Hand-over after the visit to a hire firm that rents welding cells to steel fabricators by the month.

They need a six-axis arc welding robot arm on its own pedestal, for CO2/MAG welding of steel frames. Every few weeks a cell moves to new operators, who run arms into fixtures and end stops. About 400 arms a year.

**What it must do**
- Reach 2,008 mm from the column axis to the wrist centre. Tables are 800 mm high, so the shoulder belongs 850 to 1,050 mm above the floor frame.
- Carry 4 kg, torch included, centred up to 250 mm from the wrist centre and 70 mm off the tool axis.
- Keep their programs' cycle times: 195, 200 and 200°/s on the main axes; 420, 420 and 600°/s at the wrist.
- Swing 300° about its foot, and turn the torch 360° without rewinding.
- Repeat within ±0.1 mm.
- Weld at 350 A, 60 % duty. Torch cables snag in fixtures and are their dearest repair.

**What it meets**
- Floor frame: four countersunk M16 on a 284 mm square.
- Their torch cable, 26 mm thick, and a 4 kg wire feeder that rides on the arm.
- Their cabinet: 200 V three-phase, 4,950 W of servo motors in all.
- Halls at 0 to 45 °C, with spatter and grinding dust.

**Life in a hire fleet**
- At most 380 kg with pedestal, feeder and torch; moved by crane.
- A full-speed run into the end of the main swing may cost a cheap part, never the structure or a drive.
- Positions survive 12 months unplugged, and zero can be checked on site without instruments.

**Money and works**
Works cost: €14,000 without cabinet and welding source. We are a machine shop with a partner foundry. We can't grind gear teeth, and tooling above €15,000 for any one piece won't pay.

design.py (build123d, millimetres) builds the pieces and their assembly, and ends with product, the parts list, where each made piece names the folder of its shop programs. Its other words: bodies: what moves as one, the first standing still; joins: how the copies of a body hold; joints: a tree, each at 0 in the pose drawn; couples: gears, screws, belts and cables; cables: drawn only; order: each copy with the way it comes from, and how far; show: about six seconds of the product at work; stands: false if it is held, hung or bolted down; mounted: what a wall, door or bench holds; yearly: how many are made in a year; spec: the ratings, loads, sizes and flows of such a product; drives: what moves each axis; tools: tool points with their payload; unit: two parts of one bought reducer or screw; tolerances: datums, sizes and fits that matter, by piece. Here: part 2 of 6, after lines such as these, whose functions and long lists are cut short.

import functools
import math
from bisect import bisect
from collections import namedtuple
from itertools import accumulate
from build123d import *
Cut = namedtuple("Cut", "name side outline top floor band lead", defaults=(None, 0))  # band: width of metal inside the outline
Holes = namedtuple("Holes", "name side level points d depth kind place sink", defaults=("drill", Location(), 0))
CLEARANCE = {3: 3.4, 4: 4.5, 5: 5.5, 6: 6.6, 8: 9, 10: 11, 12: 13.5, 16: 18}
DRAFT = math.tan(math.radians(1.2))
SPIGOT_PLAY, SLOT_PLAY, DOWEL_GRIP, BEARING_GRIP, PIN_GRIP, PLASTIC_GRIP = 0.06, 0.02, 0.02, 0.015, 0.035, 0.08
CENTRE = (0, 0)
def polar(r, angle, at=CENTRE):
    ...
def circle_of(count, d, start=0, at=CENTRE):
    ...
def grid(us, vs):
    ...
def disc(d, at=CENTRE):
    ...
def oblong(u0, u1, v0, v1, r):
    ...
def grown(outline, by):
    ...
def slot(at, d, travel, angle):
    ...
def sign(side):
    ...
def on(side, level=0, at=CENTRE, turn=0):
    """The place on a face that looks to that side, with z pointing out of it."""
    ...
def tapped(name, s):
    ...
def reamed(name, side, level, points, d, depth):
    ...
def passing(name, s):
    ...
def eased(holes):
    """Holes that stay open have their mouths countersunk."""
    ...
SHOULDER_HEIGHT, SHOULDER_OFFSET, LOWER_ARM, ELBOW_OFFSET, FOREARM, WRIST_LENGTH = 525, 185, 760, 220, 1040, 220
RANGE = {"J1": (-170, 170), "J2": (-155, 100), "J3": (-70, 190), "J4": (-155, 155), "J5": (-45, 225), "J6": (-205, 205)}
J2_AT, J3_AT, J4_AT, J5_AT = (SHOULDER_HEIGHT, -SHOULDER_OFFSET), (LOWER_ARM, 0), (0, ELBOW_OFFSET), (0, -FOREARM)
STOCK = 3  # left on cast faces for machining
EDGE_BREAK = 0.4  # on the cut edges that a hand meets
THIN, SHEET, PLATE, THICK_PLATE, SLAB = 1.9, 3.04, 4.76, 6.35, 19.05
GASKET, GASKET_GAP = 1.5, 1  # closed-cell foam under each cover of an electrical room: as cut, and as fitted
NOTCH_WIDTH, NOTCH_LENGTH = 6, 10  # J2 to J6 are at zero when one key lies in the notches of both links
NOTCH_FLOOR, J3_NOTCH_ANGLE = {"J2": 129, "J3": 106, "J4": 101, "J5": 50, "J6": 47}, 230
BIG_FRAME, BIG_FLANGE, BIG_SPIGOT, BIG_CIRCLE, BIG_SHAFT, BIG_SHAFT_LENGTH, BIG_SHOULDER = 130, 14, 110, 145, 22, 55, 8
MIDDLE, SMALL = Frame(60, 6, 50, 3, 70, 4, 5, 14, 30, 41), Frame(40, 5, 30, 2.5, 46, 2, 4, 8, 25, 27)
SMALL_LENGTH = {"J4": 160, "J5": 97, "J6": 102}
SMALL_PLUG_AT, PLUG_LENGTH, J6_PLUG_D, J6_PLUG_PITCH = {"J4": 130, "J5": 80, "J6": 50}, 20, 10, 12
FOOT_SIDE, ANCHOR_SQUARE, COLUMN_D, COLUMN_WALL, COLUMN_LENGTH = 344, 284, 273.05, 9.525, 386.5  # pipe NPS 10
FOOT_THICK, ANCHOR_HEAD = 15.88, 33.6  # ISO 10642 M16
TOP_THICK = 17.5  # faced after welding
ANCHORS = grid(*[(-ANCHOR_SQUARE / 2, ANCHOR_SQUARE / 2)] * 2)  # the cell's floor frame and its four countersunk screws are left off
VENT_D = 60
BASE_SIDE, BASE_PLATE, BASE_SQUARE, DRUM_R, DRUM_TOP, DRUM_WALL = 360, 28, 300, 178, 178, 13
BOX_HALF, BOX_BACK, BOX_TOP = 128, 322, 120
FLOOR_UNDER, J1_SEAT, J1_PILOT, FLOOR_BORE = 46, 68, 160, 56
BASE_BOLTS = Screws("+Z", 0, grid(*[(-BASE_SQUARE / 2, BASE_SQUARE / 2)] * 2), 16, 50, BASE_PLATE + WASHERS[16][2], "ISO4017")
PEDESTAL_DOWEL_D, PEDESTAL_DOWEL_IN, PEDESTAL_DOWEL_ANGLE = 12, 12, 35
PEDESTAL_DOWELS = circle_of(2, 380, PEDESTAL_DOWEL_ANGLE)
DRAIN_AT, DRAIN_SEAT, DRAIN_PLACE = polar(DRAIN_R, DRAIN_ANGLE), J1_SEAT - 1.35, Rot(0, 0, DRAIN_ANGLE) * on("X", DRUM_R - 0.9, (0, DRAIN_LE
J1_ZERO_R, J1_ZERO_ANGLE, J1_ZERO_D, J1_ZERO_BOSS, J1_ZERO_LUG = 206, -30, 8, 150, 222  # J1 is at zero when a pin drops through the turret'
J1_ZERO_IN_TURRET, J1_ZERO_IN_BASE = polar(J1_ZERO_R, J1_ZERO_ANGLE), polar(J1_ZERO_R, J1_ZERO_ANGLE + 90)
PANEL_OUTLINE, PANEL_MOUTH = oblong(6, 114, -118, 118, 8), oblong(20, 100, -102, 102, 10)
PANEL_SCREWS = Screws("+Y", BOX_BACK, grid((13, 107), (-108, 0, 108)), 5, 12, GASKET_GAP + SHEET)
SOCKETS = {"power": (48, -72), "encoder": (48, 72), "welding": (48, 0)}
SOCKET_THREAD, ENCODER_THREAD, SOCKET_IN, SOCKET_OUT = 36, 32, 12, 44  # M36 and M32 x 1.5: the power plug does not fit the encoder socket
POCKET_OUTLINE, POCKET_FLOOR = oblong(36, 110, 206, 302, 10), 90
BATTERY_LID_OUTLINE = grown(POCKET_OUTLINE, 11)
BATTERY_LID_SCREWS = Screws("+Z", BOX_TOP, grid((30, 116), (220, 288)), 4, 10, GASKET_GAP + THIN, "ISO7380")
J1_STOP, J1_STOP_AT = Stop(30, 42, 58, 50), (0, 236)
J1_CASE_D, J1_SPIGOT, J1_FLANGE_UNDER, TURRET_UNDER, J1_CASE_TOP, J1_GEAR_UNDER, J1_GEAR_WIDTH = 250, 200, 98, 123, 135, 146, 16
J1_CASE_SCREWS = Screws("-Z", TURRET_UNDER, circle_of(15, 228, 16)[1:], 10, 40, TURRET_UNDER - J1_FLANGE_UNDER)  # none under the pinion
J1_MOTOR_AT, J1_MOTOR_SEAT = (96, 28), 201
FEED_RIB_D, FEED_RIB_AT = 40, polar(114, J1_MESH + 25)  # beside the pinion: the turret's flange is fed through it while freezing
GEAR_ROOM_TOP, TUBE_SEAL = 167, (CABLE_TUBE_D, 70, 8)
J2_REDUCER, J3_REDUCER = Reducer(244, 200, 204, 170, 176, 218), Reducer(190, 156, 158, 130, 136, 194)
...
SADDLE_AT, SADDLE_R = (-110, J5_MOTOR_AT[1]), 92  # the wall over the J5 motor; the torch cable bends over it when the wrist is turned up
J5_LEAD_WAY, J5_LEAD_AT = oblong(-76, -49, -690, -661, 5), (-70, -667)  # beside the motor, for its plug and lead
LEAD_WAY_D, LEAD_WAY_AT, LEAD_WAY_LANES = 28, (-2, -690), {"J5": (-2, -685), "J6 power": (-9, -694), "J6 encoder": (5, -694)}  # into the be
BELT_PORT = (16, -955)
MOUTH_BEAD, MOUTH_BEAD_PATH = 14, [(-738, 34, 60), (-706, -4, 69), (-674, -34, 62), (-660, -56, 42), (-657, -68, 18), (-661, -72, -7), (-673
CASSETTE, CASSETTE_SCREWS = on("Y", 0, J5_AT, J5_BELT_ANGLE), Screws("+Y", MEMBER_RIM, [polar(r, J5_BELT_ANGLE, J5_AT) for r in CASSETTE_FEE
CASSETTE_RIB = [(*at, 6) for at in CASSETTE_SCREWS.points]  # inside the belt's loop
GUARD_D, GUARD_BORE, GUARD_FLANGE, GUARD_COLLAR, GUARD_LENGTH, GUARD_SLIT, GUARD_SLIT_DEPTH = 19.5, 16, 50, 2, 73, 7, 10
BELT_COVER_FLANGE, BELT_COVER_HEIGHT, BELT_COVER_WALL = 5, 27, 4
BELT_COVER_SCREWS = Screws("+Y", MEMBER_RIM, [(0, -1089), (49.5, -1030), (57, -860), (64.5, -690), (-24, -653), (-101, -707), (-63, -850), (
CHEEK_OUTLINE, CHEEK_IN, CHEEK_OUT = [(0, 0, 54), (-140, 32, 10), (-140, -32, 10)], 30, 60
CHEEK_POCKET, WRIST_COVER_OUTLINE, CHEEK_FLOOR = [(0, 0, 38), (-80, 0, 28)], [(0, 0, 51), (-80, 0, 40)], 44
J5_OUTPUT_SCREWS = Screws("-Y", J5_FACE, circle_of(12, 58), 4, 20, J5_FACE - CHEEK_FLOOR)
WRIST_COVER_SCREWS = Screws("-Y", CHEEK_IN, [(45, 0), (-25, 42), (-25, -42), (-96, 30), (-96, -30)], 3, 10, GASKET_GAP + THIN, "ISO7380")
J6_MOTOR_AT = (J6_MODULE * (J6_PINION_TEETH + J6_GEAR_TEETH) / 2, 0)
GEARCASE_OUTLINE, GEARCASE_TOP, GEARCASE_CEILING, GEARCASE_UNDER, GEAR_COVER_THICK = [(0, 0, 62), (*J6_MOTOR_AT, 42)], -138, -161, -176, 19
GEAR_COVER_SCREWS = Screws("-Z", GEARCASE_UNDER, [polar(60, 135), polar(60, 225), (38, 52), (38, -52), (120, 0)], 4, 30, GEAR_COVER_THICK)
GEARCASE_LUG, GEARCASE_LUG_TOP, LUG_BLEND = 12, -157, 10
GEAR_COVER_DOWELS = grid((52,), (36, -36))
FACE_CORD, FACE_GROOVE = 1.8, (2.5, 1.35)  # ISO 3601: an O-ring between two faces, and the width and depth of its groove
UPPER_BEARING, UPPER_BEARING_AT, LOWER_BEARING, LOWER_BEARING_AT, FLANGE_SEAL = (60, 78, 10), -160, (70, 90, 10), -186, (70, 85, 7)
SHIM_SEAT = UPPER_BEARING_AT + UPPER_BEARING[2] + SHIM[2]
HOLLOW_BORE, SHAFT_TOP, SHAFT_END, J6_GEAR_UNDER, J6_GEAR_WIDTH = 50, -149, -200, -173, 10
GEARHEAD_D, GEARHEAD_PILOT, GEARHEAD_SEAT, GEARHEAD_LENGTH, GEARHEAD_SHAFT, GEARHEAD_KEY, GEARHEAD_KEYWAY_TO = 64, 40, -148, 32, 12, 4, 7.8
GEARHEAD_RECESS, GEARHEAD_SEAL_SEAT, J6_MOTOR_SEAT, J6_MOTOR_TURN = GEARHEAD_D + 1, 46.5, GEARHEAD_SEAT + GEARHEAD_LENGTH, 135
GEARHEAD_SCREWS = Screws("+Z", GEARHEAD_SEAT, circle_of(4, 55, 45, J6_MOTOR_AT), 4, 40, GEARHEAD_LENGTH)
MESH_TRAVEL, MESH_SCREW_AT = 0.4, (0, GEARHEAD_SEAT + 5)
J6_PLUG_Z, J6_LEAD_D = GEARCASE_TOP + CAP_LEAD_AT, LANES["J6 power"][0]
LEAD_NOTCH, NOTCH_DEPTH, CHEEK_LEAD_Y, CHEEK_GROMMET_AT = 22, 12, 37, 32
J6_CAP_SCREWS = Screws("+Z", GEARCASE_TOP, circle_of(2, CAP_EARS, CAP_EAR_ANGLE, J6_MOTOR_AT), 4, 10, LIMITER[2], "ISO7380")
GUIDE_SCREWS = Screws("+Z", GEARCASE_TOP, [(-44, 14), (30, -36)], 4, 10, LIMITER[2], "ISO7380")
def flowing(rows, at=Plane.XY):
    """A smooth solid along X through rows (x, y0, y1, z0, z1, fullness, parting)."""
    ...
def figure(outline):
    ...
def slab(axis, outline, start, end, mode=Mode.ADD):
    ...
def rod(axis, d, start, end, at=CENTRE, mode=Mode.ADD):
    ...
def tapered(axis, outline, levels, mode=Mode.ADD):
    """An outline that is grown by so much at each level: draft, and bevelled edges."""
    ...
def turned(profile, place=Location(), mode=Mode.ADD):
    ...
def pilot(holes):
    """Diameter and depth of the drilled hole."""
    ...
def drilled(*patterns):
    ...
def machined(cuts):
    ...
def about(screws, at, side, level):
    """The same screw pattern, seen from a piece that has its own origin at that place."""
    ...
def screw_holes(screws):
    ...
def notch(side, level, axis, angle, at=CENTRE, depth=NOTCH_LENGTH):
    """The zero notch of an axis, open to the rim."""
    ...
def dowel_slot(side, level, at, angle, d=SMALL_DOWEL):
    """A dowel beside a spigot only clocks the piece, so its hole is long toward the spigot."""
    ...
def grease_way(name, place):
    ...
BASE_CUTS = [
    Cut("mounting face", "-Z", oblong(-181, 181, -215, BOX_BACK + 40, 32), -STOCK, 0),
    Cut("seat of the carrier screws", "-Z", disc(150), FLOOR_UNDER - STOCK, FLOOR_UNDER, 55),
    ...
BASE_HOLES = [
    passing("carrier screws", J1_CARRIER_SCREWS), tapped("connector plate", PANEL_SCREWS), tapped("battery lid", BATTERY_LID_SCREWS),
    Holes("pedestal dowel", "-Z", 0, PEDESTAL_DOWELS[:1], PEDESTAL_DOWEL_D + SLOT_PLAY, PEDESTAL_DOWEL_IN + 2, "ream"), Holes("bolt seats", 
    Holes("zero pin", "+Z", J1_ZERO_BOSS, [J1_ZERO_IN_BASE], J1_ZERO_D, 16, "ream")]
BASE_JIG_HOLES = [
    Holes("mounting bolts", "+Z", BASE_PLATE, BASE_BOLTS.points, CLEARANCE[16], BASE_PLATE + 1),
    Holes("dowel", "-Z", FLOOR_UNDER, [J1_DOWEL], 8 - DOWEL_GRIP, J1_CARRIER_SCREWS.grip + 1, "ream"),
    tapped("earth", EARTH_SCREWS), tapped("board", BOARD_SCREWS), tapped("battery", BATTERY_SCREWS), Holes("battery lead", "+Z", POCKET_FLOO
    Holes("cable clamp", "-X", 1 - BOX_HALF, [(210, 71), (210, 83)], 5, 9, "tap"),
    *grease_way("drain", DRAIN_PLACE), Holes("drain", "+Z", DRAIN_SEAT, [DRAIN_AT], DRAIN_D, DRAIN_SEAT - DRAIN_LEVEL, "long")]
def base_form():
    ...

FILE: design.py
@functools.cache
def base_rooms():
    well = DRUM_R - DRUM_WALL - 3
    with BuildPart() as part:
        slab("Y", oblong(20, POCKET_FLOOR - 14, -102, 102, 10), 130, BOX_BACK + 10)
        slab("Y", oblong(30, 100, -102, -26, 10), 130, BOX_BACK + 10)
        slab("Y", oblong(14, 108, -113, 113, 10), 130, 196)
        rod("Z", 2 * DRUM_R - 4, 0, BOX_TOP, mode=Mode.SUBTRACT)
        rod("Z", J1_STOP.d + 20, BOX_TOP - J1_STOP.sunk - 10, BOX_TOP, J1_STOP_AT, Mode.SUBTRACT)
        turned([(0, J1_SEAT + 4 + STOCK), (88, J1_SEAT + 4 + STOCK), (94, J1_SEAT - 3), (well - 3, J1_SEAT - 3, 10), (well, DRUM_TOP + 1), (0, DRUM_TOP + 1)])
        turned([(0, -STOCK - 1), (well, -STOCK - 1), (well - 2, FLOOR_UNDER + 2, 10), (82, FLOOR_UNDER + 2), (76, FLOOR_UNDER - STOCK), (0, FLOOR_UNDER - STOCK)])
        turned([(0, 0), (11, 0), (11, -94), (0, -94)], DRAIN_PLACE, Mode.SUBTRACT)
        rod("Z", FLOOR_BORE - 2 * STOCK, 30, 90)
        slab("Y", oblong(10, FLOOR_UNDER, -96, 96, 10), 100, 200)
    return part.part


def casting(form, rooms, cuts, holes):
    with BuildPart() as part:
        add(form)
        add(rooms, mode=Mode.SUBTRACT)
        machined(cuts)
        drilled(*holes)
    return part.part


def make_base():
    return casting(base_form(), base_rooms(), BASE_CUTS, BASE_HOLES + BASE_JIG_HOLES)


# ---- Turret
def drive_cuts(reducer, boss_d, at):
    """The seats that J2 and J3 have alike."""
    frame = oblong(at[0] - 74, at[0] + 74, at[1] - 74, at[1] + 74, 12)
    return [Cut("face of the boss", "+Y", disc(boss_d + 6, at), BOSS_FACE + STOCK, BOSS_FACE, (boss_d - reducer.case) / 2 + 8),
            Cut("recess for the reducer", "+Y", disc(reducer.case + 2, at), BOSS_FACE, CASE_SEAT + STOCK, 6),
            Cut("seat of the reducer", "+Y", disc(reducer.case + 2, at), CASE_SEAT + STOCK, CASE_SEAT, 30),
            Cut("reducer spigot", "+Y", disc(reducer.spigot, at), CASE_SEAT, CASE_SEAT - 18, 16, 1),
            Cut("motor face", "-Y", frame, MOTOR_SEAT - STOCK, MOTOR_SEAT),
            Cut("motor spigot", "-Y", disc(BIG_SPIGOT, at), MOTOR_SEAT, MOTOR_SEAT + 8, 34, 1),
            Cut("seal seat", "-Y", disc(INPUT_SEAL[1], at), MOTOR_SEAT + 8, MOTOR_SEAT + 20, 10, 1)]


def drive_room(reducer, at):
    turned([(0, MOTOR_SEAT - 10), (25, MOTOR_SEAT - 10), (25, MOTOR_SEAT + 26), (52, MOTOR_SEAT + 26, 9), (66, 18, 9), (reducer.gallery / 2, 18, 9), (reducer.gallery / 2, 39, 9), (reducer.room / 2, 39, 4),
            (reducer.room / 2, CASE_SEAT - 15), (reducer.spigot / 2 - STOCK, CASE_SEAT - 15),
            (reducer.spigot / 2 - STOCK, CASE_SEAT + STOCK), (reducer.case / 2 - 2, CASE_SEAT + STOCK), (reducer.case / 2 - 2, BOSS_FACE + 10), (0, BOSS_FACE + 10)], on("Y", 0, at, 90))


def motor_pad(at):
    tapered("Y", oblong(at[0] - 69, at[0] + 69, at[1] - 69, at[1] + 69, 12), [(MOTOR_SEAT - STOCK, 0), (4, 2)])


def buffer_place(way):
    """Where a J2 buffer stands: the lower arm meets it just past that end of its range."""
    angle = RANGE["J2"][way > 0] + way * OVERTRAVEL
    return Pos(-SHOULDER_OFFSET, BUFFER_Y, SHOULDER_HEIGHT) * Rot(0, angle, 0) * Pos(BUFFER_ASIDE[way > 0], 0, BUFFER_RADIUS) * Rot(0, -way * 90, 0)


TURRET_CUTS = [
    Cut("seat on the reducer", "-Z", disc(276), TURRET_UNDER - STOCK, TURRET_UNDER, 44),
    Cut("reducer spigot", "-Z", disc(J1_SPIGOT), TURRET_UNDER, J1_CASE_TOP + 2, 16, 1),
    Cut("face round the seal", "-Z", disc(84), GEAR_ROOM_TOP - 2, GEAR_ROOM_TOP + 1, 16),
    Cut("seal seat", "-Z", disc(TUBE_SEAL[1]), GEAR_ROOM_TOP + 1, GEAR_ROOM_TOP + 10, 8, 1),
    Cut("lid face", "+Z", oblong(-12, 186, -68, 122, 12), TOWER_TOP + STOCK, TOWER_TOP, 32),
    Cut("J1 motor face", "+Z", oblong(*[middle + way * 69 for middle in J1_MOTOR_AT for way in (-1, 1)], 32), J1_MOTOR_SEAT + STOCK, J1_MOTOR_SEAT),
    Cut("J1 motor spigot", "+Z", disc(BIG_SPIGOT, J1_MOTOR_AT), J1_MOTOR_SEAT, J1_MOTOR_SEAT - 8, None, 1),
    Cut("cover face", "+Y", grown(SIDE_BOX_OUTLINE, 20), SIDE_BOX_FACE + STOCK + 1.5, SIDE_BOX_FACE, 36),
    *drive_cuts(J2_REDUCER, 266, J2_AT), notch("+Y", BOSS_FACE, "J2", 270, J2_AT)]
TURRET_HOLES = [tapped("lid", TURRET_LID_SCREWS), tapped("J2 reducer", J2_CASE_SCREWS), tapped("J2 motor", J2_MOTOR_SCREWS), tapped("side cover", SIDE_COVER_SCREWS)]
J2_GREASE = Holes("J2 grease ports", "-Y", -3, [polar(80, a, J2_AT) for a in (0, 270)], 6, 10, "tap")
TURRET_PILOTS = Holes("pilots for the fixture, in the skirt", "+Z", J1_ZERO_LUG, [J1_ZERO_IN_TURRET, polar(J1_ZERO_R, 44)], 6.6, J1_ZERO_LUG - SKIRT_UNDER + 1)
TURRET_JIG_HOLES = [
    tapped("J1 reducer", J1_CASE_SCREWS), tapped("J1 motor", J1_MOTOR_SCREWS), *grease_way("J1 grease inlet", INLET_PLACE),
    eased(Holes("zero pin", "+Z", J1_ZERO_LUG, [J1_ZERO_IN_TURRET], J1_ZERO_D, J1_ZERO_LUG - SKIRT_UNDER + 1, "ream")), eased(Holes("accessory boss", "+Z", DOME_BOSS[1], DOME_BOSS[:1], 6, 9, "tap")),
    *[eased(Holes("lifting eye", "+Z", level, [at], 10, 24, "tap")) for at, level in [*EYES, THIRD_EYE]], eased(J2_GREASE), J2_GREASE._replace(d=5, depth=24, kind="drill"),
    *[Holes("buffer", "+Z", 0, [CENTRE], 8, 16, "tap", buffer_place(way)) for way in (-1, 1)],
    eased(Holes("accessory pad", "-X", TURRET_PAD_FACE, circle_of(2, 34, 180, TURRET_PAD_AT), 6, 10, "tap")), Holes("spool bracket", "-Y", -58, [(345, 70), (303, 70)], 6, 9, "tap")]


@functools.cache
def neck(inset):
    with BuildPart() as part:
        loft([Plane.XY.offset(z) * figure(grown(outline, -inset)) for z, outline in NECK_SECTIONS])
    return part.part


@functools.cache
def turret_form():
    with BuildPart() as part:
        add(neck(0))
        tapered("Y", COLLAR_OUTLINE, [(-70, 34), (8, 0)], Mode.SUBTRACT)  # the collar under the motor
        turned([(0, -3), (119, -3, 10), (132, 72, 60), (133, BOSS_FACE + STOCK), (0, BOSS_FACE + STOCK)], on("Y", 0, J2_AT))
        motor_pad(J2_AT)
        turned([(0, TURRET_UNDER - STOCK), (132, TURRET_UNDER - STOCK), (136, SKIRT_UNDER, 8), (SKIRT_R, SKIRT_UNDER), (SKIRT_R - 1, SKIRT_TOP, 6),
                (DOME_R + 1, DOME_FOOT, 6), (DOME_R - 2, DOME_TOP - 4, 22), (60, DOME_TOP), (0, DOME_TOP)], Rot(0, 0, 90))
        tapered("Z", disc(96, J1_MOTOR_AT), [(TURRET_UNDER + 3, 0), (SKIRT_UNDER + 2, 6)])
        tapered("Z", TOWER_OUTLINE, [(SKIRT_TOP - 6, 3), (TOWER_TOP + STOCK, 0)])
        slab("Y", SIDE_BOX_OUTLINE, 60, SIDE_BOX_FACE + STOCK)
        slab("Y", [(190, -200, 6), (282, -140, 25), (282, -108, 20), (212, -96, 6)], 112, 196)  # bracket of the forward buffer
        for way in (-1, 1):
            turned([(0, 0), (23, 0), (27, -34 - 6 * way), (0, -34 - 6 * way)], buffer_place(way))
        slab("Z", oblong(-250, -196, -12, 12, 4), 160, 216)  # J1 dog
        tapered("X", oblong(*[middle + way * half for middle, half in zip(TURRET_PAD_AT, (31, 14)) for way in (-1, 1)], 6), [(TURRET_PAD_FACE, 0), (-196, 2)])
        turned([(0, 0), (11, 0), (12.5, -90), (0, -90)], INLET_PLACE)
        tapered("Z", slot(polar(J1_ZERO_R - 8, J1_ZERO_ANGLE), 22, 16, J1_ZERO_ANGLE), [(SKIRT_TOP - 4, 1), (J1_ZERO_LUG, 0)])
        tapered("Z", disc(20, DOME_BOSS[0]), [(DOME_BOSS[1] - 24, 1), (DOME_BOSS[1], 0)])
        for at, level in [*EYES, THIRD_EYE]:
            tapered("Z", disc(30, at), [(level - (45 if at[1] < 0 else 14), 3), (level, 0)])
    return part.part


@functools.cache
def turret_rooms():
    with BuildPart() as part:
        add(neck(TURRET_WALL))
        tapered("Y", COLLAR_OUTLINE, [(-70, 34 + TURRET_WALL), (8 + TURRET_WALL, 8)], Mode.SUBTRACT)
        rod("Y", 268, -120, 120, J2_AT, Mode.SUBTRACT)
        inside = DOME_R - TURRET_WALL
        turned([(0, TURRET_FLOOR), (inside, TURRET_FLOOR, 8), (inside - 2, DOME_TOP - TURRET_WALL - 4, 12), (0, DOME_TOP - TURRET_WALL - 4)], Rot(0, 0, 90))
        slab("Z", TOWER_MOUTH, TURRET_FLOOR, TOWER_TOP + 10)
        slab("Z", oblong(-46, 40, -42, 96, 12), 230, TOWER_TOP - 11)
        slab("Y", SIDE_BOX_MOUTH, 50, SIDE_BOX_FACE + 10)
        slab("Y", [(210, -162, 8), (280, -132, 8), (280, -70, 8), (226, -70, 8)], 126, 182)
        rod("Z", 130, TURRET_FLOOR, J1_MOTOR_SEAT + STOCK, J1_MOTOR_AT, Mode.SUBTRACT)
        for at in J1_MOTOR_SCREWS.points:
            rod("Z", 22, TURRET_FLOOR, J1_MOTOR_SEAT + STOCK, at, Mode.SUBTRACT)
        turned([(0, 0), (11, 0), (11, -100), (0, -100)], INLET_PLACE, Mode.SUBTRACT)
        rod("Z", 28, THIRD_EYE[1] - 38, THIRD_EYE[1], THIRD_EYE[0], Mode.SUBTRACT)
        turned([(0, TURRET_UNDER - 10), (J1_SPIGOT / 2 - STOCK, TURRET_UNDER - 10), (J1_SPIGOT / 2 - STOCK, J1_CASE_TOP - 1), (92, J1_CASE_TOP - 1), (92, 152, 4), (119, 152, 9),
                (119, 180, 9), (50, 180, 4), (44, GEAR_ROOM_TOP - 1), (31, GEAR_ROOM_TOP - 1), (31, 210), (0, 210)])
        for at in J1_MOTOR_SCREWS.points[1:3]:
            rod("Z", 24, 173, 184, at, Mode.SUBTRACT)  # these holes stay blind
        rod("Z", FEED_RIB_D, J1_GEAR_UNDER, SKIRT_UNDER, FEED_RIB_AT, Mode.SUBTRACT)
        slab("Z", [(0, 0, 60), (*J1_MOTOR_AT, 34)], 133, 164)
        rod("Z", 66, 160, 210, J1_MOTOR_AT)
        drive_room(J2_REDUCER, J2_AT)
        tapered("Y", [(*at, 10) for at in circle_of(4, 130, 45, J2_AT)], [(MOTOR_SEAT + 25, 0), (MOTOR_SEAT + 38, 18)])  # cores out the corners of the motor's pad
    return part.part


def make_turret():
    return casting(turret_form(), turret_rooms(), TURRET_CUTS, [TURRET_PILOTS] + TURRET_HOLES + TURRET_JIG_HOLES)


# ---- Lower arm
ARM_CUTS = [cut for at, r, reducer in ARM_HUBS for cut in (
    Cut("hub face", "-Y", disc(2 * r + 12, at), ARM_FACE - STOCK - 1.5, ARM_FACE, r - reducer.carrier / 2 + 12),
    Cut("carrier seat", "-Y", disc(reducer.carrier, at), ARM_FACE, CARRIER_FACE, 24, 1),
    Cut("screw seats", "+Y", disc(reducer.carrier - 4, at), HUB_FLOOR + STOCK, HUB_FLOOR, 26))] + [
    Cut("harness pad", "+Y", grown(ARM_PAD, 4), ARM_BACK + STOCK, ARM_BACK)]
ARM_CUTS += [cut for axis, (at, r, _), angle in zip(("J2", "J3"), ARM_HUBS, ARM_NOTCH_ANGLES) for cut in (
    notch("-Y", ARM_FACE, axis, angle, at), Cut("mouth of the zero notch", "-Y", disc(10, polar(r + 7, angle, at)), ARM_FACE, ARM_FACE + NOTCH_LENGTH))]
ARM_DOWELS = [polar(CARRIER_DOWEL_R, 0, at) for at, _, _ in ARM_HUBS]
ARM_PILOTS = Holes("for the fixture", "-Y", CARRIER_FACE, [polar(CARRIER_DOWEL_R, angle, at) for at, _, _ in ARM_HUBS for angle in (90, 180, 270)], 6.6, 26)
ARM_HOLES = [passing("J2 carrier", J2_CARRIER_SCREWS), passing("J3 carrier", J3_CARRIER_SCREWS), Holes("dowels", "+Y", HUB_FLOOR, ARM_DOWELS, 8 - DOWEL_GRIP, HUB_FLOOR - CARRIER_FACE + 1, "ream")]
ARM_JIG_HOLES = [tapped("harness cover", DUCT_SCREWS), tapped("saddles", SADDLE_SCREWS), eased(Holes("accessory holes", "-Y", ARM_PAD_FACE, [hole for at in ARM_PADS for hole in circle_of(2, 40, 90, at)] + [ARM_BOSS], 8, 20, "tap")),
                 eased(Holes("cable clamp", "-X", -FLANK_PADS[1][0], [(ARM_PARTING, FLANK_PADS[1][1])], 6, 9, "tap")),
                 *[eased(Holes("mouths in the hubs", "+Y", HUB_FLOOR - 1, holes.points, pilot(holes)[0], 2)) for holes in (ARM_PILOTS, ARM_HOLES[-1])]]


@functools.cache
def arm_form():
    with BuildPart() as part:
        add(flowing(ARM_ROWS, Plane.ZX))
        for at, r, reducer in ARM_HUBS:
            turned([(0, ARM_FACE - STOCK), (r - 1, ARM_FACE - STOCK), (r, ARM_PARTING), (r - 3, 166, 14), (0, 166)], on("Y", 0, at, 180 * (at == CENTRE)))
            dish = reducer.carrier / 2
            turned([(0, 100), (dish - 2, 100), (dish - 3, CARRIER_FACE - STOCK), (dish - 19, CARRIER_FACE - STOCK), (dish - 23, CARRIER_FACE + 1), (0, CARRIER_FACE + 1)], on("Y", 0, at), Mode.SUBTRACT)
            turned([(0, HUB_FLOOR - 1), (dish - 27, HUB_FLOOR - 1), (dish - 23, HUB_FLOOR + STOCK), (dish + 2, HUB_FLOOR + STOCK, 5), (dish + 34, 230), (0, 230)], on("Y", 0, at, 90), Mode.SUBTRACT)
        tapered("Y", ARM_PAD, [(190, 2), (ARM_BACK + STOCK, 0)])
        for outline in [*(slot(at, 26, 40, 90) for at in ARM_PADS), disc(18, ARM_BOSS)]:
            tapered("Y", outline, [(ARM_PAD_FACE, 0), (ARM_PAD_FACE + 10, 5)])
        for (forward, z, length), end in zip(FLANK_PADS, (BUFFER_Y + 20, ARM_PARTING + 10)):
            tapered("Y", oblong(z - length / 2, z + length / 2, -forward, 16 - forward, 4), [(ARM_PARTING - 10, -0.3), (ARM_PARTING, 0), (end, (ARM_PARTING - end) * 1.5 * DRAFT)])
        tapered("Y", J3_STOP_PAD, [(ARM_PARTING - 12, -0.3), (ARM_PARTING, 0), (ARM_PARTING + 18, -0.5)])
        tapered("Y", SHOULDER_STEP, [(ARM_PAD_FACE + 1, 0), (ARM_PAD_FACE + 9, 4)])
        for (at, r, _), angle in zip(ARM_HUBS, ARM_NOTCH_ANGLES):  # zero mark pads
            tapered("Y", slot(polar(r - 6, angle, at), 20, 10, angle + 90), [(ARM_FACE - STOCK, -0.7), (ARM_PARTING, 0), (ARM_PARTING + 4, -1)])
    return part.part


@functools.cache
def arm_rooms():
    rows = [(z, x0 + ARM_WALL, x1 - ARM_WALL, y0 + ARM_WALL, y1 - ARM_WALL, n, mid) for z, x0, x1, y0, y1, n, mid in ARM_ROWS[1:-1]]
    with BuildPart() as part:
        add(flowing([(122, *rows[0][1:]), *rows[1:]], Plane.ZX))
        tapered("Y", ARM_PAD, [(ARM_BACK - ARM_PAD_WALL - 10, -2), (ARM_BACK - ARM_PAD_WALL, -12)])
        for window in ARM_WINDOWS:
            slab("Y", window, 170, ARM_BACK + 10)
    return part.part


def make_lower_arm():
    return casting(arm_form(), arm_rooms(), ARM_CUTS, [ARM_PILOTS] + ARM_HOLES + ARM_JIG_HOLES)


# ---- Elbow housing
ELBOW_CUTS = [
    *drive_cuts(J3_REDUCER, 228, CENTRE),
    Cut("front face", "-X", disc(2 * BARREL_R + 4, J4_AT), BARREL_FRONT - STOCK, BARREL_FRONT, 20),
    Cut("recess for the J4 reducer", "-X", disc(J4_CASE_D + 2, J4_AT), BARREL_FRONT, -137, 24),
    Cut("J4 spigot", "-X", disc(J4_PILOT, J4_AT), -137, J4_SEAT, 43, 1),
    Cut("input bearing seat", "-X", disc(J4_BEARING[1], J4_AT), J4_SEAT, J4_SEAT + J4_BEARING[2], 9, 0.5),
    Cut("shoulder bore", "-X", disc(J4_SHOULDERS[1], J4_AT), J4_SEAT + J4_BEARING[2], J4_WALL + 1, 6),
    Cut("junction box seat", "-X", grown(JUNCTION_FOOT, 2), JUNCTION_SEAT - STOCK, JUNCTION_SEAT),
    Cut("rear face", "+X", grown(REAR_OUTLINE, 3), BARREL_BACK + STOCK, BARREL_BACK, 19),
    Cut("seat of the J4 screws", "+X", disc(153, J4_AT), J4_WALL + STOCK, J4_WALL, 41),
    Cut("feeder shelf", "-Y", oblong(SHELF, SHELF + 21, -26.5, 80, 10), -5, 30),
    Cut("stop pin seat", "+Y", disc(J3_STOP.d, J3_STOP_AT), J3_STOP_FACE, J3_STOP_FACE - J3_STOP.sunk, None, 0.5),
    notch("+Y", BOSS_FACE, "J3", J3_NOTCH_ANGLE), notch("-X", BARREL_FRONT, "J4", 180, J4_AT)]
ELBOW_HOLES = [tapped("J3 reducer", J3_CASE_SCREWS), tapped("J3 motor", J3_MOTOR_SCREWS)]
J3_GREASE, J3_VENT = Holes("J3 grease port", "-Z", -116, [(0, 28)], 6, 10, "tap"), Holes("J3 grease vent", "+X", 113.5, [(28, 0)], 6, 10, "tap")
ELBOW_LUG = (-10, 121)
ELBOW_PILOTS = [Holes("for the fixture, and to drive out the stop pin", "+Y", J3_STOP_FACE, [J3_STOP_AT], 6.6, J3_STOP.sunk + 8), eased(Holes("for the fixture", "+Y", 14, [ELBOW_LUG], 6.6, 18))]

ELBOW_JIG_HOLES = [passing("J4 reducer", J4_CASE_SCREWS), tapped("rear plate", REAR_SCREWS), tapped("junction box", JUNCTION_SCREWS), tapped("feeder bracket", BRACKET_SCREWS),
                   J3_GREASE, J3_GREASE._replace(d=5, depth=24, kind="drill"), J3_VENT, J3_VENT._replace(d=5, depth=22, kind="drill"), eased(Holes("zero mark pad", "-Y", -111, grid((214, 226), (-152, -140)), 4, 7, "tap")),
                   eased(Holes("accessory boss", "-Y", -109, [(196, -92)], 6, 9, "tap")), eased(Holes("rib", "-Y", -94, [(158, -124)], 6, 9, "tap")),
                   eased(Holes("top pad", "-Y", -84, [(296, -118), (296, -102)], 5, 8, "tap"))]


@functools.cache
def elbow_form():
    with BuildPart() as part:
        tapered("Y", ELBOW_OUTLINE, [(-5, -5), (0, 0), (BOSS_FACE - 3, -2.2), (BOSS_FACE - 1, -4)])
        rod("Y", 220, 90, BOSS_FACE + STOCK)
        motor_pad(CENTRE)
        turned([(0, BARREL_FRONT - STOCK), (BARREL_R - 4, BARREL_FRONT - STOCK), (BARREL_R - 3, -131), (BARREL_R, -127), (BARREL_R, BARREL_BACK - 3, 14), (0, BARREL_BACK - 3)], on("X", 0, J4_AT, -60))
        slab("X", REAR_OUTLINE, -50, BARREL_BACK + STOCK)
        slab("X", [(20, 20, 0), (20, 200, 0), (-84, 160, 0), (-82, 50, -78), (-4, 20, 0)], -123, -98)  # the web that sweeps up to the barrel
        tapered("Z", oblong(-16, 66, -3, 28, 8), [(80, 1), (SHELF + STOCK, 0)])
        slab("X", JUNCTION_FOOT, JUNCTION_SEAT - STOCK, -110)
        slab("Y", [(*J3_STOP_AT, 19.5), (46, -100, 27)], J3_STOP_FACE - J3_STOP.sunk - 7, J3_STOP_FACE)
        tapered("Y", [(*ELBOW_LUG, 8), (ELBOW_LUG[0], 100, 14)], [(-3, -0.5), (0, 0), (14, -0.5)])
        tapered("Y", disc(16, (158, -124)), [(-94, 0), (-70, 1)])
        tapered("Y", oblong(134, 148, -158, -120, 4), [(-80, 0), (-50, 1)])
        tapered("Y", oblong(288, 304, -126, -94, 4), [(-84, 0), (-60, 1)])
        tapered("Y", oblong(206, 234, -160, -132, 4), [(-111, 0), (-98, 2)])
        tapered("Y", disc(16, (196, -92)), [(-109, 0), (-98, 2)])
        tapered("Y", oblong(J3_GREASE.level - 0.5, -100, -11, 11, 3), [(-2, -1), (0, 0), (54, -1.2)])
    return part.part


@functools.cache
def elbow_rooms():
    with BuildPart() as part:
        drive_room(J3_REDUCER, CENTRE)
        turned([(0, BARREL_FRONT - 10), (J4_CASE_D / 2 - 2, BARREL_FRONT - 10), (J4_CASE_D / 2 - 2, -140), (J4_PILOT / 2 - STOCK, -140), (J4_PILOT / 2 - STOCK, J4_SEAT - STOCK), (39, J4_SEAT - STOCK),
                (39, J4_WALL + STOCK), (BARREL_R - 11, J4_WALL + STOCK, 6), (BARREL_R - 11, -46, 6), (0, -46)], on("X", 0, J4_AT, 90))
        slab("X", oblong(44, 94, 112, 190, 8), -81, -50)
        slab("Y", [(64, -99, 6), (107, -99, 6), (112, -52, 6), (0, 0, -110)], 9, 60)
        slab("X", REAR_MOUTH, -70, BARREL_BACK + 10)
        loft([Plane.YZ.offset(x) * figure(outline) for x, outline in ((-136, PASSAGE_FRONT), (-112, PASSAGE_FRONT), (-56, PASSAGE_BACK), (45, PASSAGE_BACK))], ruled=True)
    return part.part


def make_elbow_housing():
    return casting(elbow_form(), elbow_rooms(), ELBOW_CUTS, ELBOW_PILOTS + ELBOW_HOLES + ELBOW_JIG_HOLES)


# ---- Junction box
JUNCTION_EARS, JUNCTION_PARTING = JUNCTION_SEAT - JUNCTION_SCREWS.grip, JUNCTION_RIM + STOCK
JUNCTION_CUTS = [Cut("joint face", "+X", grown(JUNCTION_FOOT, 4), JUNCTION_SEAT + STOCK, JUNCTION_SEAT),
                 Cut("rim", "+Y", oblong(50, 175, JUNCTION_FRONT - 5, JUNCTION_SEAT + 5, 0), JUNCTION_PARTING, JUNCTION_RIM)]
JUNCTION_HOLES = [passing("screws", JUNCTION_SCREWS), Holes("cable tie", "-Y", JUNCTION_BACK, [(95, -200)], 4, 5, "tap")]
JUNCTION_RIM_HOLES = [tapped("plate", JUNCTION_PLATE_SCREWS)]


def junction_form():
    with BuildPart() as part:
        tapered("Y", JUNCTION_PLATE, [(JUNCTION_PARTING, 0), (JUNCTION_BACK, (JUNCTION_BACK - JUNCTION_PARTING) * DRAFT)])
        fillet(part.faces().sort_by(Axis.Y)[0].edges(), 4)
        slab("X", JUNCTION_ROOF, JUNCTION_FRONT - 1, JUNCTION_SEAT, Mode.INTERSECT)
        tapered("X", JUNCTION_FOOT, [(JUNCTION_SEAT + STOCK, 0.8), (JUNCTION_EARS, 0.5)])
    return part.part


def junction_rooms():
    with BuildPart() as part:
        tapered("Y", JUNCTION_MOUTH, [(y, (y - JUNCTION_PARTING) * DRAFT) for y in (JUNCTION_PARTING + 1, JUNCTION_BACK + JUNCTION_WALL)])
        fillet(part.faces().sort_by(Axis.Y)[0].edges(), 2)
        slab("X", grown(JUNCTION_ROOF, -JUNCTION_WALL), JUNCTION_FRONT, JUNCTION_SEAT, Mode.INTERSECT)
        slab("X", JUNCTION_THROAT, JUNCTION_SEAT + STOCK + 1, HARNESS_AT[1])
        rod("Y", 12, JUNCTION_BACK, JUNCTION_BACK + 10, JUNCTION_HOLES[1].points[0], Mode.SUBTRACT)  # this hole stays blind
    return part.part


def make_junction_box():
    return casting(junction_form(), junction_rooms(), JUNCTION_CUTS, JUNCTION_HOLES + JUNCTION_RIM_HOLES)


# ---- Forearm tube
ROOT_BACK, ROOT_FRONT = J4_FACE + 3, J4_FACE - ROOT_FLANGE
TUBE_CUTS = [Cut("root face", "+X", disc(2 * ROOT_R + 6), ROOT_BACK + STOCK, ROOT_BACK, 42), Cut("reducer seat", "+X", disc(J4_CASE_D), ROOT_BACK, J4_FACE, 30, 0.5),
             Cut("front face", "-X", disc(192), TUBE_END - STOCK, TUBE_END, 38), Cut("carrier seat", "-X", disc(TUBE_SPIGOT), TUBE_END, TUBE_END + 5, 10, 0.5), notch("+X", ROOT_BACK, "J4", 180)]
TUBE_HOLES = [Holes("J4 output", "+X", J4_FACE, J4_OUTPUT_SCREWS.points, CLEARANCE[6], ROOT_FLANGE + 3), Holes("carrier", "-X", TUBE_END, LUGS, CLEARANCE[6], LUG_THICK + 3),
              reamed("J4 dowel", "+X", J4_FACE, [J4_DOWEL], SMALL_DOWEL, SMALL_DOWEL_IN), reamed("carrier dowel", "-X", TUBE_END, [TUBE_DOWEL], SMALL_DOWEL, SMALL_DOWEL_IN)]
TUBE_SCREW_SEATS = {"+X": (grown(TUBE_SQUARE, 1.5), ROOT_FRONT), "-X": (disc(155), TUBE_END + LUG_THICK)}  # behind each flange: inner edge, level


def tube_body(inset, start):
    """Round in front, and running out to a square at the root."""
    loft([Plane.YZ.offset(x) * figure(grown(outline, -inset)) for x, outline in ((start, TUBE_ROUND), (SQUARE_FROM, TUBE_ROUND), (ROOT_FRONT - 8, TUBE_SQUARE), (ROOT_BACK + inset, TUBE_SQUARE))], ruled=True)


@functools.cache
def tube_form():
    with BuildPart() as part:
        tapered("X", disc(2 * TUBE_R), [(TUBE_END + LUG_THICK + 1, 3.5), (TUBE_END + LUG_THICK + 9, -0.5)])  # the lugs' screw seats run out in this blend
        slab("X", LUG_OUTLINE, TUBE_END, SQUARE_FROM, Mode.INTERSECT)
        tube_body(0, TUBE_END)
        turned([(0, TUBE_END - STOCK), (TUBE_R + 2, TUBE_END - STOCK), (TUBE_R + 2, TUBE_END + 16), (TUBE_R - 1, TUBE_END + 19), (0, TUBE_END + 19)], on("X"))
        turned([(0, ROOT_FRONT - 2), (ROOT_R, ROOT_FRONT - 2, 4), (ROOT_R, ROOT_BACK + STOCK), (0, ROOT_BACK + STOCK)], on("X"))
        tapered("X", TUBE_SQUARE, [(ROOT_FRONT - 7, -0.5), (ROOT_FRONT - 1, 2.5)])  # the screw seats run out in this blend
        tapered("Y", oblong(-12, 12, ROOT_FRONT + 3, ROOT_BACK - 2, 4), [(-107, 0), (-100, 1)])  # zero mark pad
        slab("X", LUG_OUTLINE, TUBE_END - STOCK, TUBE_END + LUG_THICK + 2)
    return part.part


@functools.cache
def tube_rooms():
    with BuildPart() as part:
        tube_body(TUBE_WALL, TUBE_END + 40)
        turned([(0, TUBE_END - 10), (TUBE_MOUTH_R, TUBE_END - 10), (TUBE_MOUTH_R, TUBE_END + 14), (TUBE_MOUTH_R + 5.5, TUBE_END + 40), (0, TUBE_END + 40)], on("X"))
    return part.part


def make_forearm_tube():
    with BuildPart() as part:
        add(casting(tube_form(), tube_rooms(), TUBE_CUTS, TUBE_HOLES))
        for side, (edge, level) in TUBE_SCREW_SEATS.items():
            with BuildSketch(mode=Mode.PRIVATE) as seat:
                Circle(ROOT_R + 2)
                add(figure(edge), mode=Mode.SUBTRACT)
            slab(side, seat.sketch, level, level - 5 * sign(side), Mode.SUBTRACT)
    return part.part


# ---- Wrist carrier
BELT_ROOM = grown(MEMBER_OUTLINE, -MEMBER_WALL)
CARRIER_CUTS = [
    Cut("rim", "+Y", grown(MEMBER_OUTLINE, 4), MEMBER_RIM + STOCK, MEMBER_RIM, 18),
    Cut("cassette seat", "+Y", grown(CASSETTE_RIB, 5), MEMBER_RIM + STOCK, MEMBER_RIM),
    Cut("motor plate seat", "+Y", grown(J5_PLATE_OUTLINE, 3), MEMBER_RIM, J5_MOTOR_SEAT),
    Cut("recess for the reducer", "-Y", disc(J5_CASE_D + 1, J5_AT), MEMBER_IN - 1, J5_SEAT, 22),
    Cut("reducer spigot", "-Y", disc(J5_PILOT, J5_AT), J5_SEAT, J5_WALL + 1, 6, 0.5),
    Cut("rear face", "+X", disc(192), TUBE_END + STOCK, TUBE_END, 38),
    Cut("seat of the centring ring", "+X", disc(TUBE_SPIGOT), TUBE_END, TUBE_END - 5, 10, 0.5),
    dowel_slot("+X", TUBE_END, TUBE_DOWEL, TUBE_DOWEL_ANGLE), notch("-Y", MEMBER_IN, "J5", 270, J5_AT)]
CARRIER_HOLES = [tapped("belt cover", BELT_COVER_SCREWS), tapped("cassette", CASSETTE_SCREWS), tapped("motor plate", J5_PLATE_SCREWS), tapped("forearm tube", TUBE_SCREWS)]
CARRIER_JIG_HOLES = [tapped("J5 reducer", J5_CASE_SCREWS)._replace(depth=12), tapped("lead clips", CLIP_SCREWS),
                     Holes("port for the belt's tension gauge", "-Y", MEMBER_IN, [BELT_PORT], 6, 10, "tap")]


def saddle():
    """Spares the wall over the J5 motor from a room that is being built."""
    turned([(0, -60), (SADDLE_R - 50, -60), (SADDLE_R, -20, 16), (SADDLE_R, MEMBER_WEB), (0, MEMBER_WEB)], on("Y", 0, SADDLE_AT, 180), Mode.SUBTRACT)


@functools.cache
def carrier_form():
    with BuildPart() as member:
        slab("Y", MEMBER_OUTLINE, MEMBER_IN, MEMBER_RIM + STOCK)
        fillet(member.faces().sort_by(Axis.Y)[0].edges(), 6)
    with BuildPart() as mouth:
        lip = [(-930, -140, 0), (-625, -140, 0), (-625, -84, 0), (-670, 22, -100), (-850, -4, 70), (-930, 66, 0)]
        extrude(Plane.XY.offset(-44) * figure(lip), 140, (0.3, 0, 1))  # the slanted lip of the cable mouth
        extrude(Plane.ZX.offset(-90) * figure([(2, -722, 52), (70, -850, 10), (-40, -850, 10)]), 104, (0.3, 1, 0.14))
        slab("Z", [(-800, -90, 0), (-672, -90, 0), (-712, -60, 40), (-770, 38, 0), (-800, 38, 0)], 14, 90)
        slab("Y", [(-28, -672, 0), (-30, -731, 38), (-28, -812, 0)], -90, 20)  # down to the bead
        saddle()
    with BuildPart() as part:
        add(flowing(TRUNK_ROWS))
        add(mouth.part, mode=Mode.SUBTRACT)
        with BuildLine() as rim:
            Spline(*MOUTH_BEAD_PATH)
        with BuildSketch(Plane(rim.line @ 0, z_dir=rim.line % 0)):
            Circle(MOUTH_BEAD / 2)
        sweep()
        add(member.part)
        for room in (J5_POCKET, J5_LEAD_WAY):
            slab("Y", grown(room, 5), 0, MEMBER_WEB)
        slab("X", oblong(-80, -60, -44, 2, 3), TUBE_END - 34, TUBE_END - 10)  # flat pad behind the cable mouth
        slab("X", LUG_OUTLINE, TUBE_END - LUG_THICK - 4, TUBE_END + STOCK)
        rod("X", 2 * TUBE_R + 4, TUBE_END - 14, TUBE_END + STOCK)
    return part.part


@functools.cache
def carrier_rooms():
    with BuildPart() as tunnel:
        with BuildSketch(Plane.YZ.offset(-900)):
            with Locations((-3, 13)):
                Ellipse(63, 51)
        extrude(amount=270)
        turned([(0, -668), (44, -668), (62, -644), (62, TUBE_END + 10), (0, TUBE_END + 10)], on("X"))
        saddle()
    with BuildPart() as part:
        slab("Y", BELT_ROOM, MEMBER_WEB, MEMBER_RIM + 10)
        rod("Y", 104, MEMBER_IN, J5_WALL, J5_AT, Mode.SUBTRACT)
        slab("Y", oblong(-110, -21, -761, -640, 8), MEMBER_IN, J5_MOTOR_SEAT + STOCK, Mode.SUBTRACT)
        for at in CLIP_SCREWS.points:
            rod("Y", 12, MEMBER_IN, CLIP_SCREWS.level, at, Mode.SUBTRACT)
        slab("Y", CASSETTE_RIB, MEMBER_IN, MEMBER_RIM + STOCK, Mode.SUBTRACT)
        slab("Y", J5_POCKET, J5_MOTOR_SEAT - SMALL_LENGTH["J5"] - 2, MEMBER_RIM)
        slab("Y", [(*at, 7.5) for at in J5_MOTOR_SCREWS.points], MEMBER_WEB + 2, MEMBER_RIM)  # room for its flange
        slab("Y", oblong(-66, -44, -782, -762, 9), 34, MEMBER_RIM)
        turned([(0, MEMBER_IN - 2), (J5_CASE_D / 2 - 2, MEMBER_IN - 2), (J5_CASE_D / 2 - 2, J5_SEAT - 2, 3), (J5_PILOT / 2 - 2, J5_SEAT - 2), (J5_PILOT / 2 - 2, MEMBER_RIM), (0, MEMBER_RIM)], on("Y", 0, J5_AT))
        slab("Y", J5_LEAD_WAY, -8, MEMBER_RIM)
        rod("Y", LEAD_WAY_D, 40, MEMBER_RIM, LEAD_WAY_AT)
        add(tunnel.part)
    return part.part


def make_wrist_carrier():
    return casting(carrier_form(), carrier_rooms(), CARRIER_CUTS, CARRIER_HOLES + CARRIER_JIG_HOLES)


# ---- Belt cover
BELT_COVER_CUTS = [Cut("joint face", "-Y", grown(MEMBER_OUTLINE, 2), MEMBER_RIM - 2, MEMBER_RIM, 19)]
BELT_COVER_HOLES = [Holes("screws", "-Y", MEMBER_RIM, BELT_COVER_SCREWS.points, CLEARANCE[4], BELT_COVER_FLANGE + 2),
                    Holes("spot faces", "+Y", MEMBER_RIM + BELT_COVER_FLANGE + 3, BELT_COVER_SCREWS.points, 8, 3, "flat")]


@functools.cache
def belt_cover_form():
    top, flange = MEMBER_RIM + BELT_COVER_HEIGHT, MEMBER_RIM + BELT_COVER_FLANGE + 1
    with BuildPart() as part:
        tapered("Y", MEMBER_OUTLINE, [(MEMBER_RIM - 2, 0), (flange, -0.3)])
        tapered("Y", MEMBER_OUTLINE, [(flange - 1, -10), (top - 4, -12), (top, -16)])
    return part.part


@functools.cache
def belt_cover_rooms():
    top = MEMBER_RIM + BELT_COVER_HEIGHT - BELT_COVER_WALL
    with BuildPart() as part:
        tapered("Y", MEMBER_OUTLINE, [(MEMBER_RIM - 3, -13.5), (top - 2, -16), (top, -18)])
    return part.part


def make_belt_cover():
    return casting(belt_cover_form(), belt_cover_rooms(), BELT_COVER_CUTS, BELT_COVER_HOLES)


# ---- Wrist body
WRIST_CUTS = [
    Cut("cover face", "-Z", grown(GEARCASE_OUTLINE, 12), GEARCASE_UNDER - STOCK, GEARCASE_UNDER),
    Cut("gear room", "-Z", disc(105), GEARCASE_UNDER, GEARCASE_CEILING, 30),
    Cut("pinion room", "-Z", disc(65, J6_MOTOR_AT), GEARCASE_UNDER, GEARCASE_CEILING),
    Cut("bearing seat", "-Z", disc(UPPER_BEARING[1]), GEARCASE_CEILING, SHIM_SEAT, 17, 0.5),
    Cut("relief over the inner ring", "-Z", disc(72), SHIM_SEAT, SHAFT_TOP + 2, 14),
    Cut("cable bore", "-Z", disc(52), SHAFT_TOP + 2, GEARCASE_TOP + 1, 6),
    Cut("gearhead spigot", "-Z", slot(J6_MOTOR_AT, GEARHEAD_PILOT, MESH_TRAVEL, 0), GEARCASE_CEILING, GEARHEAD_SEAT + STOCK + 1),
    Cut("gearhead seat", "+Z", disc(GEARHEAD_RECESS, J6_MOTOR_AT), GEARCASE_TOP, GEARHEAD_SEAT),
    Cut("seat of the gearhead's O-ring", "+Z", disc(GEARHEAD_SEAL_SEAT, J6_MOTOR_AT), GEARHEAD_SEAT, GEARHEAD_SEAT - FACE_GROOVE[1]),
    Cut("outer cheek", "+Y", oblong(-200, 70, -70, 70, 10), CHEEK_OUT + STOCK + 1, CHEEK_OUT),
    Cut("seat on the J5 reducer", "+Y", disc(J5_OUTPUT_D), CHEEK_OUT, J5_FACE, None, 0.5),
    Cut("recess for the lead guard", "+Y", disc(GUARD_FLANGE), J5_FACE, J5_FACE - GUARD_COLLAR),
    Cut("lead bore", "+Y", disc(22), J5_FACE - GUARD_COLLAR, CHEEK_FLOOR - 5),
    Cut("inner cheek", "-Y", oblong(-123, 66, -66, 66, 10), CHEEK_IN - STOCK, CHEEK_IN),
    Cut("lead pocket", "-Y", CHEEK_POCKET, CHEEK_IN, CHEEK_FLOOR),
    Cut("lead notch", "-Y", slot((J6_PLUG_Z, 36), LEAD_NOTCH, 48, 90), CHEEK_IN, CHEEK_IN + NOTCH_DEPTH), notch("+Y", CHEEK_OUT, "J5", 270)]
WRIST_HOLES = [tapped("gear cover", GEAR_COVER_SCREWS), Holes("dowels", "-Z", GEARCASE_UNDER, GEAR_COVER_DOWELS, 4 - DOWEL_GRIP, 6, "ream"),
               Holes("J5 output", "+Y", J5_FACE, J5_OUTPUT_SCREWS.points, CLEARANCE[4], J5_OUTPUT_SCREWS.grip + 1), reamed("J5 dowel", "+Y", J5_FACE - GUARD_COLLAR, [J5_DOWEL], SMALL_DOWEL, SMALL_DOWEL_IN - GUARD_COLLAR / 2)]
J6_GREASE = [Rot(0, 0, angle) * on("X", reach, (0, GEARCASE_UNDER + 7)) for angle, reach in ((242, 61.8), (296, 63.5))]
WRIST_JIG_HOLES = [tapped("wrist cover", WRIST_COVER_SCREWS), tapped("gearhead", GEARHEAD_SCREWS)._replace(depth=15), tapped("motor cap", J6_CAP_SCREWS), tapped("cable guide", GUIDE_SCREWS),
                   Holes("mesh screw", "+X", sum(GEARCASE_OUTLINE[1]) - 0.5, [MESH_SCREW_AT], 4, 11, "tap"), *[Holes("J6 grease port", "+Z", 0, [CENTRE], 6, 13.5, "tap", place) for place in J6_GREASE]]


@functools.cache
def wrist_form():
    with BuildPart() as part:
        tapered("Z", GEARCASE_OUTLINE, [(GEARCASE_UNDER - STOCK, 0), (GEARCASE_TOP, -1)])
        for at in J6_CAP_SCREWS.points:
            tapered("Z", disc(14, at), [(GEARCASE_UNDER - STOCK, 0), (GEARCASE_TOP, -1)])
        for at in GEAR_COVER_SCREWS.points:
            tapered("Z", disc(GEARCASE_LUG, at), [(GEARCASE_UNDER - STOCK, 0), (GEARCASE_LUG_TOP, -0.6)])
        slab("Y", CHEEK_OUTLINE, CHEEK_IN - STOCK, CHEEK_OUT + STOCK)
    return part.part


@functools.cache
def wrist_rooms():
    with BuildPart() as part:
        turned([(0, GEARCASE_UNDER - 10), (49, GEARCASE_UNDER - 10), (49, GEARCASE_CEILING - STOCK), (35, GEARCASE_CEILING - STOCK), (35, -153), (23, -153), (23, GEARCASE_TOP + 10), (0, GEARCASE_TOP + 10)])
        turned([(0, GEARCASE_UNDER - 10), (26, GEARCASE_UNDER - 10), (26, GEARCASE_CEILING - STOCK), (17, GEARCASE_CEILING - STOCK), (17, GEARHEAD_SEAT + STOCK), (29, GEARHEAD_SEAT + STOCK),
                (29, GEARCASE_TOP + 10), (0, GEARCASE_TOP + 10)], on("Z", 0, J6_MOTOR_AT))
        slab("Y", grown(CHEEK_POCKET, -STOCK), CHEEK_IN - 6, CHEEK_FLOOR - STOCK)
    return part.part


def make_wrist_body():
    return casting(wrist_form(), wrist_rooms(), WRIST_CUTS, WRIST_HOLES + WRIST_JIG_HOLES)


# ---- Flat pieces: outline, thickness, openings
SLIDE_SLOTS = [slot(polar(J4_SLACK, J4_BELT_ANGLE, at), 5.6, J4_TRAVEL, J4_BELT_ANGLE) for at in SLIDE_SCREWS.points]
SLIDE_CORNERS = [(*at, 7) for at in J4_MOTOR_SCREWS.points]
SLIDE_OUTLINE = [SLIDE_CORNERS[0], *grown(SLIDE_SLOTS[0], 6)[::-1], *SLIDE_CORNERS[1:3], *grown(SLIDE_SLOTS[1], 6), SLIDE_CORNERS[3]]
FLATS = {
    "pedestal_foot": (oblong(*[-FOOT_SIDE / 2, FOOT_SIDE / 2] * 2, 6), FOOT_THICK, [disc(VENT_D)]),
    "pedestal_top": (oblong(*[-FOOT_SIDE / 2, FOOT_SIDE / 2] * 2, 22), TOP_THICK, []),
    "connector_plate": (PANEL_OUTLINE, SHEET, screw_holes(PANEL_SCREWS) + [disc((ENCODER_THREAD if name == "encoder" else SOCKET_THREAD) + 0.5, at) for name, at in SOCKETS.items()]),
    "battery_lid": (BATTERY_LID_OUTLINE, THIN, screw_holes(BATTERY_LID_SCREWS)),
    "turret_lid": (TURRET_LID_OUTLINE, THIN, screw_holes(TURRET_LID_SCREWS) + [disc(size + 0.4, at) for size, at in GLANDS.items()]),
    "side_cover": (SIDE_BOX_OUTLINE, SHEET, screw_holes(SIDE_COVER_SCREWS) + [disc(SOCKET_THREAD + 0.5, SOCKET_AT), disc(WELDING_THREAD + 0.5, WELDING_GLAND_AT)]),
    "wrist_cover": (WRIST_COVER_OUTLINE, THIN, screw_holes(WRIST_COVER_SCREWS)),
    "rear_plate": (REAR_OUTLINE, THICK_PLATE, [HATCH, slot(polar(-J4_SLACK, J4_BELT_ANGLE, J4_MOTOR_AT), 53, J4_TRAVEL, J4_BELT_ANGLE)]),
    "belt_hatch": ([(*at, 8) for at in HATCH_SCREWS.points], SHEET, [disc(SLEEVE_D + 0.4, J4_AT), *screw_holes(HATCH_SCREWS)]),
    "motor_slide": (SLIDE_OUTLINE, THICK_PLATE, [disc(MIDDLE.spigot + 0.4, J4_MOTOR_AT), *SLIDE_SLOTS]),
    "motor_plate": (J5_PLATE_OUTLINE, PLATE, [disc(MIDDLE.spigot + 0.4, J5_MOTOR_AT), *[slot(at, 4.8, 2, 90) for at in J5_PLATE_SCREWS.points]]),
    "junction_plate": (JUNCTION_PLATE, SHEET, screw_holes(JUNCTION_PLATE_SCREWS) + [disc(SOCKET_THREAD + 0.5, HARNESS_AT), disc(WELDING_THREAD + 0.5, WELDING_AT)]),
    "cable_grommet": (PASSAGE_BACK, GROMMET_THICK, [disc(d, at) for d, *at in LANES.values()]),
    "carrier_grommet": (disc(LEAD_WAY_D, LEAD_WAY_AT), GROMMET_THICK, [disc(LANES[name][0], at) for name, at in LEAD_WAY_LANES.items()]),
    "cheek_grommet": (oblong(CHEEK_IN, NOTCH_DEPTH + CHEEK_IN, J6_PLUG_Z - LEAD_NOTCH / 2, J6_PLUG_Z + LEAD_NOTCH / 2, 0.5), GROMMET_THICK,
                      [disc(J6_LEAD_D, at) for at in circle_of(2, J6_PLUG_PITCH, 90, (CHEEK_LEAD_Y, J6_PLUG_Z))]),
    **{name: (outline, GASKET, [mouth, *screw_holes(screws)]) for name, outline, mouth, screws in (
        ("connector_gasket", PANEL_OUTLINE, PANEL_MOUTH, PANEL_SCREWS), ("battery_gasket", BATTERY_LID_OUTLINE, POCKET_OUTLINE, BATTERY_LID_SCREWS),
        ("turret_gasket", TURRET_LID_OUTLINE, TOWER_MOUTH, TURRET_LID_SCREWS), ("side_gasket", SIDE_BOX_OUTLINE, SIDE_BOX_MOUTH, SIDE_COVER_SCREWS),
        ("junction_gasket", JUNCTION_PLATE, JUNCTION_MOUTH, JUNCTION_PLATE_SCREWS), ("belt_gasket", MEMBER_OUTLINE, BELT_ROOM, BELT_COVER_SCREWS),
        ("wrist_gasket", WRIST_COVER_OUTLINE, CHEEK_POCKET, WRIST_COVER_SCREWS))}}

FLAT_HOLES = {
    "pedestal_foot": [Holes("anchors", "+Z", FOOT_THICK, ANCHORS, CLEARANCE[16], FOOT_THICK + 1, sink=ANCHOR_HEAD)],
    "pedestal_top": [Holes("base", "+Z", TOP_THICK, BASE_BOLTS.points, 16, TOP_THICK + 5, "tap"), reamed("dowels", "+Z", TOP_THICK, PEDESTAL_DOWELS, PEDESTAL_DOWEL_D, TOP_THICK + 1)],
    "side_cover": [Holes("harness socket", "+Z", SHEET, SOCKET_SCREWS.points, 4, 6, "tap", Pos(*SOCKET_AT))],
    "rear_plate": [Holes("hatch", "+Z", THICK_PLATE, HATCH_SCREWS.points, 4, 9, "tap"), Holes("slide", "+Z", THICK_PLATE, SLIDE_SCREWS.points, 5, 9, "tap"), passing("screws", about(REAR_SCREWS, CENTRE, "+Z", 0))],
    "belt_hatch": [Holes("sleeve", "+Z", SHEET, SLEEVE_SCREWS.points, 4, 6, "tap")],
    "motor_slide": [Holes("motor", "+Z", THICK_PLATE, J4_MOTOR_SCREWS.points, 5, 9, "tap")],
    "motor_plate": [Holes("motor", "+Z", PLATE, J5_MOTOR_SCREWS.points, 5, 7, "tap")]}


def plate(name, broken=()):
    """A flat piece, with the rim chamfered at the levels under broken."""
    outline, thickness, openings = FLATS[name]
    with BuildPart() as part:
        with BuildSketch():
            add(figure(outline))
            for opening in openings:
                add(figure(opening), mode=Mode.SUBTRACT)
        extrude(amount=thickness)
        for level in broken:
            chamfer(part.faces().filter_by_position(Axis.Z, level - 0.1, level + 0.1)[0].outer_wire().edges(), EDGE_BREAK)
        drilled(*FLAT_HOLES.get(name, []))
    return part.part


def make_pedestal_foot():
    return plate("pedestal_foot", broken=[0, FOOT_THICK])


def make_pedestal_top():
    return plate("pedestal_top", broken=[0, TOP_THICK])


def make_connector_plate():
    return plate("connector_plate")


def make_battery_lid():
    return plate("battery_lid")


def make_turret_lid():
    return plate("turret_lid")


def make_side_cover():
    return plate("side_cover")


def make_wrist_cover():
    return plate("wrist_cover")


def make_rear_plate():
    return plate("rear_plate")


def make_motor_slide():
    return plate("motor_slide")


def make_motor_plate():
    return plate("motor_plate")


def make_cable_grommet():
    return plate("cable_grommet")


def make_carrier_grommet():
    return plate("carrier_grommet")


def make_cheek_grommet():
    return plate("cheek_grommet")


def make_junction_plate():
    return plate("junction_plate")


def make_connector_gasket():
    return plate("connector_gasket")


def make_battery_gasket():
    return plate("battery_gasket")


def make_turret_gasket():
    return plate("turret_gasket")


def make_side_gasket():
    return plate("side_gasket")


def make_junction_gasket():
    return plate("junction_gasket")


def make_belt_gasket():
    return plate("belt_gasket")


def make_wrist_gasket():
    return plate("wrist_gasket")


def make_belt_hatch():
    return plate("belt_hatch")


def make_pedestal_column():
    with BuildPart() as part:
        with BuildSketch():
            Circle(COLUMN_D / 2)
            Circle(COLUMN_D / 2 - COLUMN_WALL, mode=Mode.SUBTRACT)
        extrude(amount=COLUMN_LENGTH)
    return part.part


def make_harness_cover():
    half, top, outer = DUCT_HALF, DUCT_HEIGHT, BEND_R + THIN
    side = [(DUCT_FLANGE, 0, 0), (DUCT_FLANGE, THIN, 0), (half + BEND_R, outer, -BEND_R), (half - outer, top - outer, outer)]
    inner = [(half - outer, top - outer, -BEND_R), (half + BEND_R, outer, outer)]
    other = lambda corners: [(-u, v, r) for u, v, r in corners[::-1]]
    with BuildPart() as part:
        slab("X", side + other(side) + other(inner) + inner, DUCT_FROM, DUCT_TO)
        drilled(passing("screws", about(DUCT_SCREWS, CENTRE, "+Z", 0)))
    return part.part
